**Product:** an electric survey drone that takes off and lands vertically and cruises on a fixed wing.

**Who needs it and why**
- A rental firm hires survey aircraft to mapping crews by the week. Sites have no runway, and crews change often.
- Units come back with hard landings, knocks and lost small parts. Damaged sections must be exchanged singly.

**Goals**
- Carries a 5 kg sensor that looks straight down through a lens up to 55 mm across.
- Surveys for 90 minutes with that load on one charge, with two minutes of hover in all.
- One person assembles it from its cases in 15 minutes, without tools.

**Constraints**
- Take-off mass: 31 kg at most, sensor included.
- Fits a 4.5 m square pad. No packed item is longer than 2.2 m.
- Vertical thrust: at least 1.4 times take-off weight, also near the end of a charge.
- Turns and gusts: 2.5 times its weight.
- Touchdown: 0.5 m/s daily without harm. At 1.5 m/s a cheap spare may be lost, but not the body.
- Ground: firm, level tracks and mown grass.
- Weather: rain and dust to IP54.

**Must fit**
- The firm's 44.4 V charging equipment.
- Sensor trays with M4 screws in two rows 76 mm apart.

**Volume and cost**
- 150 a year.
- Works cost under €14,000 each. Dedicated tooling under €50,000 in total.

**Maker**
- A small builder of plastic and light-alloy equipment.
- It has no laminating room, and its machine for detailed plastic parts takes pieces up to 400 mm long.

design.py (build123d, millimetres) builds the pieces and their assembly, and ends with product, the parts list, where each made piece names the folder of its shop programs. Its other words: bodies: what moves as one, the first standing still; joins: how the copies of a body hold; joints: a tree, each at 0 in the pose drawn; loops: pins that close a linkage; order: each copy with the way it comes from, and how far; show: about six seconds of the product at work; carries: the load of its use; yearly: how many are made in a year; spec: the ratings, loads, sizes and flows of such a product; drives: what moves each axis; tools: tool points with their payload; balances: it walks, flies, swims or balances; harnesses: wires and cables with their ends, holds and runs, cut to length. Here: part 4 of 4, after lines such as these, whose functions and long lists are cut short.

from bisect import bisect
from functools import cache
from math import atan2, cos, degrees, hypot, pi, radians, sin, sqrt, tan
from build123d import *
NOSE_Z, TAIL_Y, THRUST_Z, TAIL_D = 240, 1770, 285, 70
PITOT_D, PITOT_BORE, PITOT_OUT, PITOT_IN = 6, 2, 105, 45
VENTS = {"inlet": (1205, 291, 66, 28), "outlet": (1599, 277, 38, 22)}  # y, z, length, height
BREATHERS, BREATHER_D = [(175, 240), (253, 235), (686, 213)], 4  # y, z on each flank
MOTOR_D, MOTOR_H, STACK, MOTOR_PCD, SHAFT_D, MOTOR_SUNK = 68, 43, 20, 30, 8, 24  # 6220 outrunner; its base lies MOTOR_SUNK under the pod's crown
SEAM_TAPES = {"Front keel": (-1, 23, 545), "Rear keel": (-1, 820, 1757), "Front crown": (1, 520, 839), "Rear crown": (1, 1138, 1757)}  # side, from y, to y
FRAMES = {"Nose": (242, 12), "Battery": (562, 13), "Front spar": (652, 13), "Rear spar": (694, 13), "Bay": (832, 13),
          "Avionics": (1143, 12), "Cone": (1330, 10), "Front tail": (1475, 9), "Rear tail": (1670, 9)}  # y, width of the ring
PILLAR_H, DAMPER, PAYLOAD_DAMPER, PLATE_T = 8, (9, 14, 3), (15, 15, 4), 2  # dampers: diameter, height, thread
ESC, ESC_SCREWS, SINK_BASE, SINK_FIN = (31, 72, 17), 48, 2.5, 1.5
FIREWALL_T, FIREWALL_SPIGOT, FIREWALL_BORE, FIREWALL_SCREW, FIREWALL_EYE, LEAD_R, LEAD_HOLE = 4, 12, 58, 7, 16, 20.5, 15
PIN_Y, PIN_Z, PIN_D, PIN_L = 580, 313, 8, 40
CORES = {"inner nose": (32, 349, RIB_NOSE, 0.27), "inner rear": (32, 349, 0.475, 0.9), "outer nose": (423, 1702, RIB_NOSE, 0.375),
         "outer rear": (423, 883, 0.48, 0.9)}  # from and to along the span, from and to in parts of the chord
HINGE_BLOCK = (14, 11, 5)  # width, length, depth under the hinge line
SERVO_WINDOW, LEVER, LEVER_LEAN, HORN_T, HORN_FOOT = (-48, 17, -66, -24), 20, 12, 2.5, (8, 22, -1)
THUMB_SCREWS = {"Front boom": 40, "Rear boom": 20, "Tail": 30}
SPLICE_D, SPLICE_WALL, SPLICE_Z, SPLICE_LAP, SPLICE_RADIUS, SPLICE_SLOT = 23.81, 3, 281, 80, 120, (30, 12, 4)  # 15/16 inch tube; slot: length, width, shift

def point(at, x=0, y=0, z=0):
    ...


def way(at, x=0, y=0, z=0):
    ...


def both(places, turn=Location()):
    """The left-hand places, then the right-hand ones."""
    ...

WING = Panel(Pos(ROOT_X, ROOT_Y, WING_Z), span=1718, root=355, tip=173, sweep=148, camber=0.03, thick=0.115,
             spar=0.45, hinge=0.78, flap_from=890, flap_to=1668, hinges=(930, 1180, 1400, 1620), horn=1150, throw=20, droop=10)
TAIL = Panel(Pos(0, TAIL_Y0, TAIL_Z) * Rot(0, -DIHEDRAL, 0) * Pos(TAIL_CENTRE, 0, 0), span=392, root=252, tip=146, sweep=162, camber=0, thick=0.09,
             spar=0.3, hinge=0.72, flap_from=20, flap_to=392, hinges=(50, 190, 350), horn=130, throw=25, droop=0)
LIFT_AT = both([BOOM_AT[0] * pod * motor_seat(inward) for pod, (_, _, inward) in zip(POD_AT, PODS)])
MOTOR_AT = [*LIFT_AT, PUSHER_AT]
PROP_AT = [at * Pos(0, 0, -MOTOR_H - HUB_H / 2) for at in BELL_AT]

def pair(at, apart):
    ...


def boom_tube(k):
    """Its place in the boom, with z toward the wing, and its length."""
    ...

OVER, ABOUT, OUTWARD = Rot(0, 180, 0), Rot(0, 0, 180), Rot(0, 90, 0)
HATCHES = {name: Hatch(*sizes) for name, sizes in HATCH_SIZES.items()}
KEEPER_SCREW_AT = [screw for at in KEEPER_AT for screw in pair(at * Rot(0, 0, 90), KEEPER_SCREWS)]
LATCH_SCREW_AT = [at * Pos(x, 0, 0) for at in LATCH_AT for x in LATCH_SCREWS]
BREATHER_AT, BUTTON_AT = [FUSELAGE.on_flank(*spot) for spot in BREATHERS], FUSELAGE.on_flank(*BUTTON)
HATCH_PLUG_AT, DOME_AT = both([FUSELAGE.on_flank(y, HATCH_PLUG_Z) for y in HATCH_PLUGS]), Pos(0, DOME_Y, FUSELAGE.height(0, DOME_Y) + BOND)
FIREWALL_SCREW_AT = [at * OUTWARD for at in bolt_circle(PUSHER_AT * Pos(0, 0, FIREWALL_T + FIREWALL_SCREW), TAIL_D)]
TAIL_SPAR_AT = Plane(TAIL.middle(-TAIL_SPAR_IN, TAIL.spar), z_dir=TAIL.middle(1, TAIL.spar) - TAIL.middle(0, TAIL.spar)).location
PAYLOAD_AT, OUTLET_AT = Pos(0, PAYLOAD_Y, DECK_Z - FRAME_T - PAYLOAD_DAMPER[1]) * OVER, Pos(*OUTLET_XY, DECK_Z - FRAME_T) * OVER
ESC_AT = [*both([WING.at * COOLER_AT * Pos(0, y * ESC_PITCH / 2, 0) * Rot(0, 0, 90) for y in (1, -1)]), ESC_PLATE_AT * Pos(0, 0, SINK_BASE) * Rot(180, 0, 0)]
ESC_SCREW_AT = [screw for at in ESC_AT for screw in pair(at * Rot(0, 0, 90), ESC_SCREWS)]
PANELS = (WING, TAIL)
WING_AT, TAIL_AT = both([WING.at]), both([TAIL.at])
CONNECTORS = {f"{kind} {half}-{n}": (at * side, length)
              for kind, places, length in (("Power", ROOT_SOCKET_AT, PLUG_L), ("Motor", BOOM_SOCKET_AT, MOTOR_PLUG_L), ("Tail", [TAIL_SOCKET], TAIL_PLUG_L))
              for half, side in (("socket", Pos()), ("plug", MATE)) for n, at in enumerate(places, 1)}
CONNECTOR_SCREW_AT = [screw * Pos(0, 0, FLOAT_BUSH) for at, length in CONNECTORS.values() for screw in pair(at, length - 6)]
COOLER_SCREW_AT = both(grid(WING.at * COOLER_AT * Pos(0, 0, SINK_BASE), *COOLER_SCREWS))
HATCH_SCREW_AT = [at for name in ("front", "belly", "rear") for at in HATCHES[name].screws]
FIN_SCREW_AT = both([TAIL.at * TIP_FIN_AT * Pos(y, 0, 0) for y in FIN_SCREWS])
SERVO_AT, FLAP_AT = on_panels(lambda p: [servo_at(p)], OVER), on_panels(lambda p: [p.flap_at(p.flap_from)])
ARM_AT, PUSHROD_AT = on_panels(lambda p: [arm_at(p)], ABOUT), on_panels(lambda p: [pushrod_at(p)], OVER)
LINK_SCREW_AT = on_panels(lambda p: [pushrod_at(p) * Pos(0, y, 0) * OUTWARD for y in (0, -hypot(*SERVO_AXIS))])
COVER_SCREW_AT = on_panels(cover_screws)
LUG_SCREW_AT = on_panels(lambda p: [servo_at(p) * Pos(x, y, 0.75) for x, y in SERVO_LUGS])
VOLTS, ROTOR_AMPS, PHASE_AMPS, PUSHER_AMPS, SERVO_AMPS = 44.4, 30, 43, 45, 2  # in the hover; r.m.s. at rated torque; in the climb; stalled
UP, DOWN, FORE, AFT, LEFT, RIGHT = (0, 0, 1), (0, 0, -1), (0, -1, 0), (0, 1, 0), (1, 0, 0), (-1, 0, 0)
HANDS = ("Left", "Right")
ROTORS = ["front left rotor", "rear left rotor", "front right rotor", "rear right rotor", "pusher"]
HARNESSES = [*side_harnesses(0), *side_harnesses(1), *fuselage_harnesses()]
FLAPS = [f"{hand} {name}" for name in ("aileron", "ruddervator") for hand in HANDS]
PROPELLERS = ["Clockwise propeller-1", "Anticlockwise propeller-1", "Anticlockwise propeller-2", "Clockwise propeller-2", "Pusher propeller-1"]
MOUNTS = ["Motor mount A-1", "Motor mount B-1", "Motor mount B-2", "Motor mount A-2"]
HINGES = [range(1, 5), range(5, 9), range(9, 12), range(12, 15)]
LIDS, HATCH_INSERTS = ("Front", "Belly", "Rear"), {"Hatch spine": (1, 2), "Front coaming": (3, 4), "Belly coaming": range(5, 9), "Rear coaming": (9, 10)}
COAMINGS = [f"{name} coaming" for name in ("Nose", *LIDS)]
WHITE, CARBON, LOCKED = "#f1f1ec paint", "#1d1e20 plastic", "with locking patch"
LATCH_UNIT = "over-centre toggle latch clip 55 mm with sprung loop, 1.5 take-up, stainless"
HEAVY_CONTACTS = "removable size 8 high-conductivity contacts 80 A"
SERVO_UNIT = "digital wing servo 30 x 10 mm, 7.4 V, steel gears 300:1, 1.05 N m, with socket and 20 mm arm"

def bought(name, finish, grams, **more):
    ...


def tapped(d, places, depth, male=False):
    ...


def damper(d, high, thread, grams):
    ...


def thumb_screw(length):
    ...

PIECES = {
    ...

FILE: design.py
    "Clockwise propeller": bought("carbon propeller 23 x 10 CW", CARBON, 62, material="carbon fibre"),
    "Anticlockwise propeller": bought("carbon propeller 23 x 10 CCW", CARBON, 62, material="carbon fibre"),
    "Pusher propeller": bought("carbon propeller 20 x 13", CARBON, 50, material="carbon fibre"),
    "Speed controller": bought("brushless speed controller 80 A, 44.4 V, potted, opto-isolated, with 6 mm bullet sockets", "black anodised aluminium", 75,
                               threads=tapped(3, pair(Rot(0, 0, 90), ESC_SCREWS), -5)),
    "Servo": bought(SERVO_UNIT, "#9c1f24 paint", 26),
    "Servo arm": bought(SERVO_UNIT, "aluminium", 3, threads=tapped(2, [Pos(HORN_T / 2, 0, -LEVER) * OUTWARD], -HORN_T)),
    "Pushrod": bought("adjustable M2 pushrod with two brass rod ends", "brass", 2),
    "Link screw": bought(f"shoulder screw 3 x 3.2, M2 {LOCKED}", "stainless steel", 0.5, threads=tapped(2, [Pos()], -3, True)),
    "Hinge fork": bought("barbed and pinned nylon hinge point 3 x 34", "white plastic", 0.2, material="PA6"),
    "Hinge eye": bought("barbed and pinned nylon hinge point 3 x 34", "white plastic", 0.2, material="PA6"),
    "Latch base": bought(LATCH_UNIT, "dark grey steel", 6),
    "Latch lever": bought(LATCH_UNIT, "dark grey steel", 12),
    "Latch keeper": bought("hooked catch plate 10 x 20, stainless", "dark grey steel", 2),
    "Battery": bought("lithium-ion battery pack 12S 44.4 V 27 Ah with protection board, fuse, thermistor, lifting loop and AS150 anti-spark sockets", "#27427c plastic", 5400),
    "Battery strap": bought("hook-and-loop webbing strap 25 mm", "black fabric", 14, material="fabric"),
    "Battery pad": bought("self-adhesive non-slip rubber sheet 1 mm", "black rubber", 14, material="rubber"),
    "Grommet": bought(f"flanged rubber cable bush {LEAD_HOLE} x {LEAD_HOLE - 3}", "black rubber", 0.3, material="rubber"),
    "Payload socket": bought("XT30 socket", "yellow plastic", 1, material="PA6"),
    "Payload data socket": bought("JST GH 5 socket on a breakout", "white plastic", 1, material="PA6"),
    "Radio": bought("data and command radio module 900 MHz with SMA socket, 5 V 2 W", "dark grey paint", 48),
    "Airspeed sensor": bought("differential pressure sensor module MS4525DO, I2C, 5 V", "black plastic", 6),
    "Satellite antenna": bought("GNSS receiver puck with compass, 5 V", "black plastic", 38),
    "Arming button": bought("sealed latching push button switch 8 mm, two poles, with lamp", "black plastic", 3),
    "Breather": bought("snap-in membrane breather plug 4 mm", "dark grey rubber", 0.3, material="TPE"),
    "Hatch plug": bought("snap-in blanking plug 4 mm", "white rubber", 0.3, material="TPE"),
    "Crown plug": bought("domed blanking plug 8 mm", "white plastic", 1, material="ABS"),
    **{f"{kind} {half}": bought(f"D-sub {layout} {half} on float bushes, {contacts}", "nickel", grams) for half in ("socket", "plug") for kind, layout, contacts, grams in (
        ("Power", "9W4", f"4 {HEAVY_CONTACTS} and 5 x 5 A", 24), ("Motor", "3W3", f"3 {HEAVY_CONTACTS}", 16))},
    "Tail socket": bought("D-sub 9 socket on float bushes", "nickel", 6),
    "Tail plug": bought("D-sub 9 plug on float bushes, with flying leads", "nickel", 6),
    "Pillar": bought(f"hexagon spacer M3 x {PILLAR_H}", "stainless steel", 1.2, threads=tapped(3, [Pos()], -PILLAR_H)),
    "Damper": damper(*DAMPER, 2), "Payload damper": damper(*PAYLOAD_DAMPER, 7),
    "Foot pad": {"bought": "FOOT 10x3", "finish": "light grey rubber"},
    "Incidence pin": {"bought": f"ISO2338 {PIN_D}x{PIN_L}"},
    **{f"{name} screw": thumb_screw(length) for name, length in THUMB_SCREWS.items()},
    "Captive screw": bought("spring-loaded captive thumb screw M4, 7.5 travel, stainless", "dark grey steel", 7, material="stainless steel 304",
                            threads=tapped(4, [Pos(0, 0, -2)], -7, True)),
    "Screw retainer": bought("tapped retainer bush for captive thumb screw M4, stainless", "dark grey steel", 1.5, material="stainless steel 304"),
    "Insert M5": {"bought": "INSERT M5x8"}, "Insert M4": {"bought": "INSERT M4x8"}, "Insert M3": {"bought": "INSERT M3x6"},
    "Hatch screw": {"bought": f"ISO7380 M4x10 {LOCKED}", "finish": "blackened steel"},
    "Rear hatch screw": {"bought": f"ISO7380 M4x10 {LOCKED}", "finish": WHITE},
    "Fin screw": {"bought": f"ISO7380 M3x10 {LOCKED}", "finish": "blackened steel"},
    **{f"{name} screw": {"bought": size if "TAPPING" in size else f"{size} {LOCKED}", "finish": "stainless steel"} for name, size in {
        "Leg": "ISO10642 M4x20", "Motor": "ISO4762 M4x16", "Pusher": "ISO4762 M4x10", "Propeller": "ISO4762 M3x16", "Firewall": "ISO7380 M3x6",
        "Board": "ISO7380 M3x5", "Plate": "ISO7380 M3x6", "Deck": "ISO7380 M3x8", "Payload": "ISO7380 M4x8", "Connector": "TAPPING 2.2x6.5",
        "Latch": "TAPPING 2.9x9.5", "Cooler": "TAPPING 2.9x9.5", "Cover": "TAPPING 2.2x6.5", "Servo": "TAPPING 2.2x6.5"}.items()},
}


# ---------------------------------------------------------------- joins and order of assembly

JOINS = []
BATTERY_WAY = [(0, 0, 10), (0, -98, 0), (0, 0, 220)]
SHELLS = ["Left fuselage shell-1", "Right fuselage shell-1"]


def some(piece, numbers):
    return [f"{piece}-{n}" for n in numbers]


def nth(k, count):
    """The numbers of the k-th set of count copies."""
    return range(k * count + 1, (k + 1) * count + 1)


def put(names, side=None, travel=30, to=(), by="glue"):
    names = [names] if isinstance(names, str) else names
    JOINS.extend([name, other, by] for name in names for other in to)
    return {"put": names, **({"from": side, "travel": travel} if side is not None else {})}


def fit(piece, numbers, places, travel=15, **join):
    """Screws, inserts and plugs, each along its own axis; those that are parallel in one step."""
    sets = {}
    for n in numbers:
        sets.setdefault(tuple(round(v, 4) + 0 for v in way(places[n - 1], z=1)), []).append(n)
    return [put(some(piece, ns), side, travel, **join) for side, ns in sets.items()]


def group(name, steps, side, travel):
    return [{"group": name, "steps": steps}, put("@" + name, side, travel)]


def motor_parts(k):
    return [f"Motor {part}-{k + 1}" for part in ("base", "stator", "winding", "bell", "magnets")] + some("Motor bearing", nth(k, 2))


def connector(name):
    return [put(name, way(CONNECTORS[name][0], z=1)), *fit("Connector screw", nth(list(CONNECTORS).index(name), 2), CONNECTOR_SCREW_AT, 25)]


def fuselage_steps():
    frames, tapes = [f"{name} frame-1" for name in FRAMES], [f"{name} tape-1" for name in SEAM_TAPES]
    ribs, coamings = [f"{hand} stub rib-1" for hand in HANDS], [f"{name}-1" for name in COAMINGS]
    return [
        put("Deck-1"),
        put("Front spar frame-1", AFT, 700, ["Deck-1"]),
        put(some("Sleeve cradle", (1, 2)), AFT, 40, ["Front spar frame-1", "Rear spar frame-1", "Centre sleeve-1"]),
        *(put(name, AFT, 660, ["Deck-1"]) for name in frames[3:7]),
        put("Battery frame-1", FORE, 30, ["Deck-1"]),
        put("Battery floor-1", FORE, 30, ["Battery frame-1"]),
        put(["Nose frame-1", "Leg block-1"], DOWN, 100, ["Battery floor-1"]), put("Battery stop-1", UP, 30, ["Battery floor-1"]),
        put("Centre sleeve-1", LEFT, 300),
        *(step for k, side in enumerate((LEFT, RIGHT)) for step in (put(ribs[k], side, 30, ["Centre sleeve-1"]), *connector(f"Power socket-{k + 1}"))),
        put(some("Payload damper", nth(0, 4)), DOWN), put(some("Payload screw", nth(0, 4)), UP, 15),
        put(["Payload socket-1", "Payload data socket-1"], DOWN, 30, ["Deck-1"]), put(some("Plate shoe", (1, 2)), UP, 30, ["Deck-1"]),
        put([*some("Pillar", range(5, 11)), *some("Damper", nth(0, 4))], UP), put(some("Deck screw", range(5, 15)), DOWN, 15),
        put(coamings[2], DOWN, 60, ["Battery frame-1"]),
        put(SHELLS[1], RIGHT, 200, [*frames[:7], ribs[1], "Leg block-1", coamings[2]]),
        put([*frames[7:], coamings[3], "Nose bush-1"], LEFT, 280, SHELLS[1:]),
        put([tapes[0], *tapes[2:]], LEFT, 280, SHELLS[1:]),
        *group("keel tape", [put(tapes[1], to=SHELLS[1:]), put("Radio aerial-1", UP, 165, [tapes[1]])], LEFT, 280),
        *group("hatch frame", [put(coamings[0], to=SHELLS[1:]), put(coamings[1], AFT, 30, [SHELLS[1], coamings[0]]),
                               put("Hatch spine-1", DOWN, 110, coamings[:2])], LEFT, 280),
        put("Pitot tube-1", AFT, 135, ["Nose bush-1"]),
        put(SHELLS[0], LEFT, 200, [*frames, *coamings, *tapes, "Nose bush-1", ribs[0], "Leg block-1", SHELLS[1]]),
        put(["Tail saddle-1", "Antenna mount-1", "Crown plug-1"], UP, 30, SHELLS),
        put(some("Insert M5", (5, 6)), UP, 15, ["Tail saddle-1"], "press"), *connector("Tail socket-1"),
        put("Satellite antenna-1", UP, 30, ["Antenna mount-1"]),
        *(step for name, numbers in HATCH_INSERTS.items() for step in fit("Insert M4", numbers, HATCH_SCREW_AT, to=[f"{name}-1"], by="press")),
        *(put(f"{name} hatch seal-1", way(HATCHES[name.lower()].at, z=1), 100, [f"{name} coaming-1"]) for name in LIDS),
        put("Ventral fin-1", DOWN, 170, SHELLS), put("Tail skid-1", DOWN, 10, ["Ventral fin-1"]),
        *fit("Arming button", [1], [BUTTON_AT], 25, to=SHELLS[:1]),
        *(step for k, (hand, side) in enumerate(zip(HANDS, (LEFT, RIGHT))) for step in (
            *(step for vent in (f"{hand} {name}" for name in VENTS) for step in group(
                vent.lower(), [put(f"{vent} vent-1", to=[SHELLS[k]]), put(f"{vent} mesh-1", -Vector(side), 20, [f"{vent} vent-1"])], side, 30)),
            *fit("Breather", nth(k, len(BREATHERS)), both(BREATHER_AT), to=[SHELLS[k]], by="snap"),
            *group(f"{hand.lower()} leg", [put(f"{hand} leg spring-1"), put(f"{hand} leg-1", FORE, 100, [f"{hand} leg spring-1"]),
                                           put(f"Foot pad-{k + 1}", DOWN, 10, [f"{hand} leg-1"])], side, 90))),
        put(some("Leg screw", (1, 2)), UP),
        {**put(some("Battery pad", (1, 2)), to=["Battery floor-1"]), "path": BATTERY_WAY}]


def equipment_steps():
    """All of it but the pusher drive, which goes on from behind, goes in and out through the hatches of the finished fuselage."""
    return [
        {"group": "power unit", "steps": [put("Power board-1"), put(some("Pillar", nth(0, 4)), DOWN), put(some("Board screw", nth(0, 4)), UP, 15)]},
        {"put": ["@power unit"], "path": [(0, 0, 0.5), (0, -350, 0), (0, 0, 62), (220, 0, 0)]}, put(some("Deck screw", nth(0, 4)), DOWN, 130),
        {"group": "pusher controller", "steps": [put("Controller plate-1"), put("Speed controller-5", UP), put(some("Plate screw", nth(4, 2)), DOWN, 15)]},
        {"put": ["@pusher controller"], "path": [(0, -8, 0), (0, 0, 16), (0, -165, 0), (0, 0, 100)]},
        *group("pusher drive", [put("Firewall-1"), put("Grommet-1", FORE, 20, ["Firewall-1"]), put(motor_parts(4), AFT),
                                put(some("Pusher screw", nth(0, 4)), FORE)], AFT, 40),
        *fit("Firewall screw", nth(0, 4), FIREWALL_SCREW_AT),
        {"put": ["Airspeed sensor-1"], "path": [(0, 0, 60), (45, 0, 0), (0, 0, 150)]},
        put(["Flight controller-1", "Radio-1"], UP, 130), put(some("Board screw", range(5, 15)), UP, 200),
        put("Payload plate-1", DOWN, 130), put(some("Payload screw", nth(1, 4)), DOWN, 130)]


def cooler_steps(k):
    """A wing's two lift controllers go in and out from below, on their cooler."""
    up = way(ESC_AT[2 * k], z=-1)
    return [put(f"Cooler frame-{k + 1}", up, 50, [f"{HANDS[k]} lower wing skin-1"]),
            *group(f"{HANDS[k].lower()} cooler", [put(f"Cooler-{k + 1}"), put(some("Speed controller", nth(k, 2)), up), *fit("Plate screw", nth(k, 4), ESC_SCREW_AT, 20)], -up, 40),
            *fit("Cooler screw", nth(k, 4), COOLER_SCREW_AT)]


def panel_steps(k, inside):
    """Lower skin, servo, control surface and upper skin of the k-th panel; inside is what both skins are bonded to."""
    hand, kind, at, n = HANDS[k % 2], ("wing", "tail")[k // 2], (WING_AT + TAIL_AT)[k], k + 1
    lower, upper, web = f"{hand} lower {kind} skin-1", f"{hand} upper {kind} skin-1", f"Rear {kind} spar-{k % 2 + 1}"
    up, flap = way(at, z=1), f"{FLAPS[k]}-1"
    blocks, in_wing = some(f"{kind.capitalize()} hinge block", nth(k % 2, len(HINGES[k]))), kind == "wing"
    filling = [*(f"{hand} {name} core-1" for name in CORES), f"{hand} nose tape-1"] * in_wing
    JOINS.extend([f"Hinge {half}-{h}", other, "glue"] for h, block in zip(HINGES[k], blocks) for half, other in (("fork", web), ("fork", block), ("eye", flap)))
    return [
        put(lower, -up, 60, inside),
        put([web, f"{hand} {kind} servo frame-1", *[f"{hand} winglet-1"] * in_wing], up, 50, [lower]),
        put(blocks, up, 30, [web]), *(cooler_steps(k) if in_wing else []),
        *group(f"{FLAPS[k].lower()} servo", [put(f"{hand} {kind} servo cover-1"), put([f"Servo-{n}", f"Servo arm-{n}"], up),
                                             *fit("Servo screw", nth(k, 2), LUG_SCREW_AT)], -up, 40),
        *fit("Cover screw", nth(k, 4), COVER_SCREW_AT),
        {"group": FLAPS[k].lower(), "steps": [put(flap), put(f"Control horn-{n}", way(FLAP_AT[k], z=-1), 20, [flap]),
                                              *(put([f"Hinge fork-{h}", f"Hinge eye-{h}"], way(FLAP_AT[k], y=-1)) for h in HINGES[k])]},
        {"put": ["@" + FLAPS[k].lower()], "path": [way(SERVO_AT[k], y=HINGE_BLOCK[1]), 60 * up]},
        *[put(filling, up, 60, [lower])] * in_wing,
        put(upper, up, 60, [*inside, *filling, *blocks, web, lower, *[f"{hand} winglet-1"] * in_wing]),
        put(f"Pushrod-{n}", -up), *fit("Link screw", nth(k, 2), LINK_SCREW_AT, 10)]


def wing_steps(k):
    hand, out, n = HANDS[k], Vector((LEFT, RIGHT)[k]), k + 1
    ribs, root, web = [f"Wing rib {letter}-{n}" for letter in "ABCD"] + [f"{hand} boom rib-1"], f"{hand} root rib-1", f"Spar web-{n}"
    caps = some("Spar cap", nth(k, 2))
    wing = [put(web), put(ribs, UP, 50, [web]),
            put(caps[0], UP, 30, [web, ribs[-1], f"{hand} upper wing skin-1"]), put(caps[1], DOWN, 30, [web, ribs[-1], f"{hand} lower wing skin-1"]),
            {**put(root, to=[web, *caps]), "path": [(0, -4, 0), -60 * out]}, put(f"Wing sleeve-{n}", -out, 440, [root, ribs[0], ribs[-1]]),
            put(f"Incidence pin-{n}", -out, 30, [root]), *connector(f"Power plug-{n}"), put(f"Root seal-{n}", -out, 30, [root]),
            *(step for name in some("Motor socket", nth(k, 2)) for step in connector(name)),
            *panel_steps(k, [*ribs, root])]
    screws = both(KEEPER_SCREW_AT + LATCH_SCREW_AT)
    return [*group(f"{hand.lower()} wing", wing, out, 460), put(some("Latch keeper", nth(k, 2)), UP), *fit("Latch screw", nth(2 * k, 4), screws, 20),
            *({"put": [f"Latch base-{m}", f"Latch lever-{m}"], "path": [out * -3 + (0, 0, 0.1), (0, 0, 30)]} for m in nth(k, 2)),
            *fit("Latch screw", nth(2 * k + 1, 4), screws, 20)]


def boom_steps(k):
    n, core, splice, pods = k + 1, f"Pylon core-{k + 1}", f"Boom splice-{k + 1}", (2 * k, 2 * k + 1)
    tubes, formers = [f"{end} boom tube-{n}" for end in ("Front", "Rear")], some("Pod former", nth(k, 2))
    boom = [put(splice), put(core, UP, 30, [splice]), put(some("Insert M5", nth(k, 2)), UP, 20, [core], "press")]
    for aft, (m, tube, former) in enumerate(zip(pods, tubes, formers)):  # a jig sets each mount's cant while its glue cures
        along = way(boom_tube(aft)[0], z=-1)
        boom += [put(tube, along, SPLICE_LAP + 10, [splice]),
                 *group(f"{ROTORS[m]} mount", [put(MOUNTS[m], to=[tube]), put(former, -along, 40, [MOUNTS[m]])], along, 50)]
    boom += [put(f"Right boom shell-{n}", RIGHT, 60, [core, *tubes, *formers]), put(f"Left boom shell-{n}", LEFT, 60, [core, *tubes, *formers, f"Right boom shell-{n}"])]
    for m in pods:
        up = way(LIFT_AT[m], z=1)
        boom += [put(motor_parts(m), -up, 60), put(some("Motor screw", nth(m, 4)), up, 40), *connector(f"Motor plug-{m + 1}")]
    boom.append(put(f"Pylon seal-{n}", UP, 30, [core]))
    return [*group(f"{HANDS[k].lower()} boom", boom, DOWN, 60), put([f"Front boom screw-{n}", f"Rear boom screw-{n}"], UP, 60)]


def tail_steps():
    tail = [put("Tail centre-1"), *connector("Tail plug-1"), put("Tail seal-1", DOWN, 30, ["Tail centre-1"])]
    for k, hand in enumerate(HANDS):
        spar, rib, tip, along = f"Tail spar-{k + 1}", f"Tail rib-{k + 1}", f"{hand} tail tip-1", way(both([TAIL.at * TAIL_SPAR_AT])[k], z=1)
        tail += [put(spar, along, 60, ["Tail centre-1"]), put(rib, along, 170, [spar]), put(tip, along, 30, [spar]),
                 *fit("Insert M3", nth(k, 2), FIN_SCREW_AT, to=[tip], by="press"), *panel_steps(2 + k, ["Tail centre-1", rib, tip]),
                 put(f"Tip fin-{k + 1}", way(FIN_SCREW_AT[2 * k], z=1)), *fit("Fin screw", nth(k, 2), FIN_SCREW_AT)]
    return [*group("tailplane", tail, UP, 60), put(some("Tail screw", (1, 2)), UP, 50)]


ORDER = [
    *fuselage_steps(), *equipment_steps(),
    put("Wing joiner-1", LEFT, 740), *wing_steps(0), *wing_steps(1), *boom_steps(0), *boom_steps(1), *tail_steps(),
    {"put": some("Battery spacer", (1, 2)), "path": [(0, 0, 16), (40, -60, 0), (0, 0, 220)]},
    *({"put": [f"Battery-{n}"], "path": BATTERY_WAY} for n in (1, 2)),
    {**put(some("Battery strap", (1, 2)), to=[*some("Battery", (1, 2)), "Battery floor-1"], by="tie"), "in_place": "wound"},
    *group("front hatch", [put("Front hatch-1"), *fit("Hatch plug", nth(0, 4), HATCH_PLUG_AT, to=["Front hatch-1"], by="snap"),
                           *fit("Screw retainer", nth(0, 4), HATCH_SCREW_AT, to=["Front hatch-1"])], way(HATCHES["front"].at, z=1), 100),
    put("Rear hatch-1", way(HATCHES["rear"].at, z=1), 100),
    *group("belly hatch", [put("Belly hatch-1"), put("Window bezel-1", UP, 50, ["Belly hatch-1"]), put("Payload window-1", UP, 50, ["Window bezel-1"])],
           way(HATCHES["belly"].at, z=1), 100),
    *fit("Captive screw", nth(0, 4), HATCH_SCREW_AT, 20), *fit("Hatch screw", nth(0, 4), HATCH_SCREW_AT[4:8]), *fit("Rear hatch screw", (1, 2), HATCH_SCREW_AT[-2:]),
    *(put(names, way(at, z=-1)) for k, at in enumerate(PROP_AT) for names in (PROPELLERS[k], f"Propeller clamp-{k + 1}", some("Propeller screw", nth(k, 4))))]


# ---------------------------------------------------------------- what moves

BODIES, JOINTS, LOOPS, DRIVES = {"airframe": []}, [], [], []
for k, (name, at) in enumerate(zip(ROTORS, MOTOR_AT)):
    BODIES[name] = [f"Motor bell-{k + 1}", f"Motor magnets-{k + 1}", PROPELLERS[k], f"Propeller clamp-{k + 1}", *some("Propeller screw", nth(k, 4))]
    JOINTS.append({"name": name, "type": "hinge", "on": "airframe", "moves": name, "at": point(at, z=-MOTOR_H / 2), "axis": way(at, z=1)})
    DRIVES.append({"joint": name, "by": [f"Motor stator-{k + 1}", f"Motor magnets-{k + 1}"], "rated": 2.5, "peak": 3.8, "speed": 45000, "brake": False})
for k, flap in enumerate(FLAPS):
    name, panel, axis = flap.lower(), PANELS[k // 2], way(FLAP_AT[k], x=1)  # positive lifts the trailing edge
    BODIES[name] = [f"{flap}-1", f"Control horn-{k + 1}", f"Link screw-{2 * k + 1}", *some("Hinge eye", HINGES[k])]
    BODIES[f"{name} servo"], BODIES[f"{name} rod"] = [f"Servo arm-{k + 1}", f"Link screw-{2 * k + 2}"], [f"Pushrod-{k + 1}"]
    JOINTS += [{"name": name, "type": "hinge", "on": "airframe", "moves": name, "at": FLAP_AT[k].position, "axis": axis,
                "range": [panel.droop - panel.throw, panel.droop + panel.throw]},
               {"name": f"{name} servo", "type": "hinge", "on": "airframe", "moves": f"{name} servo", "at": ARM_AT[k].position, "axis": axis},
               {"name": f"{name} rod", "type": "hinge", "on": f"{name} servo", "moves": f"{name} rod", "at": LINK_SCREW_AT[2 * k + 1].position, "axis": axis}]
    LOOPS.append({"between": [f"{name} rod", name], "at": LINK_SCREW_AT[2 * k].position, "axis": axis})
    # Arm and horn are equal and parallel, so the surface gets the servo's own torque and speed
    DRIVES.append({"joint": name, "by": [f"Servo-{k + 1}", f"Servo arm-{k + 1}"], "rated": 0.35, "peak": 1.05, "speed": 500, "brake": False})


def flight(lift, push, roll, pitch):
    """Turns of the lift rotors and the pusher so far, and the control throws in degrees."""
    return {**{name: hand * 360 * lift for name, hand in zip(ROTORS, (-1, 1, 1, -1))}, "pusher": 360 * push,
            "left aileron": WING.droop + roll, "right aileron": WING.droop - roll, "left ruddervator": pitch, "right ruddervator": pitch}


product = {
    "name": "VTOL fixed-wing drone",
    "yearly": 150,
    "pieces": PIECES,
    "bodies": BODIES,
    "joins": JOINS,
    "joints": JOINTS,
    "loops": LOOPS,
    "drives": DRIVES,
    "tools": [{"on": "Payload plate-1", "at": point(PAYLOAD_AT, z=PLATE_T), "payload_kg": 5}],
    "carries": [{"on": ["Payload plate-1"], "newtons": 49}],
    "balances": True,
    "harnesses": HARNESSES,
    "order": ORDER,
    "show": [{"move": flight(0, 0, 20, 25), "seconds": 0.7}, {"move": flight(0, 0, -20, -25), "seconds": 0.7},
             {"move": flight(3, 0, 0, 0), "seconds": 1.5, "steady": True},
             {"move": flight(5, 3, 0, 8), "seconds": 1.3, "steady": True},
             {"move": flight(5, 6, 18, 15), "seconds": 1, "steady": True}, {"move": flight(5, 9, -18, -10), "seconds": 1, "steady": True}],
    "spec": {"size": [3950, 1830 + PITOT_OUT, 570], "grams": 26000,
             "volts": VOLTS, "ip": 54,
             "flows": [{"of": "air", "bar": 0.01, "in": (0, 2 - PITOT_OUT, NOSE_Z), "out": (0, PITOT_IN - 2, NOSE_Z), "bore": PITOT_BORE}]},  # ram pressure to the hose
}
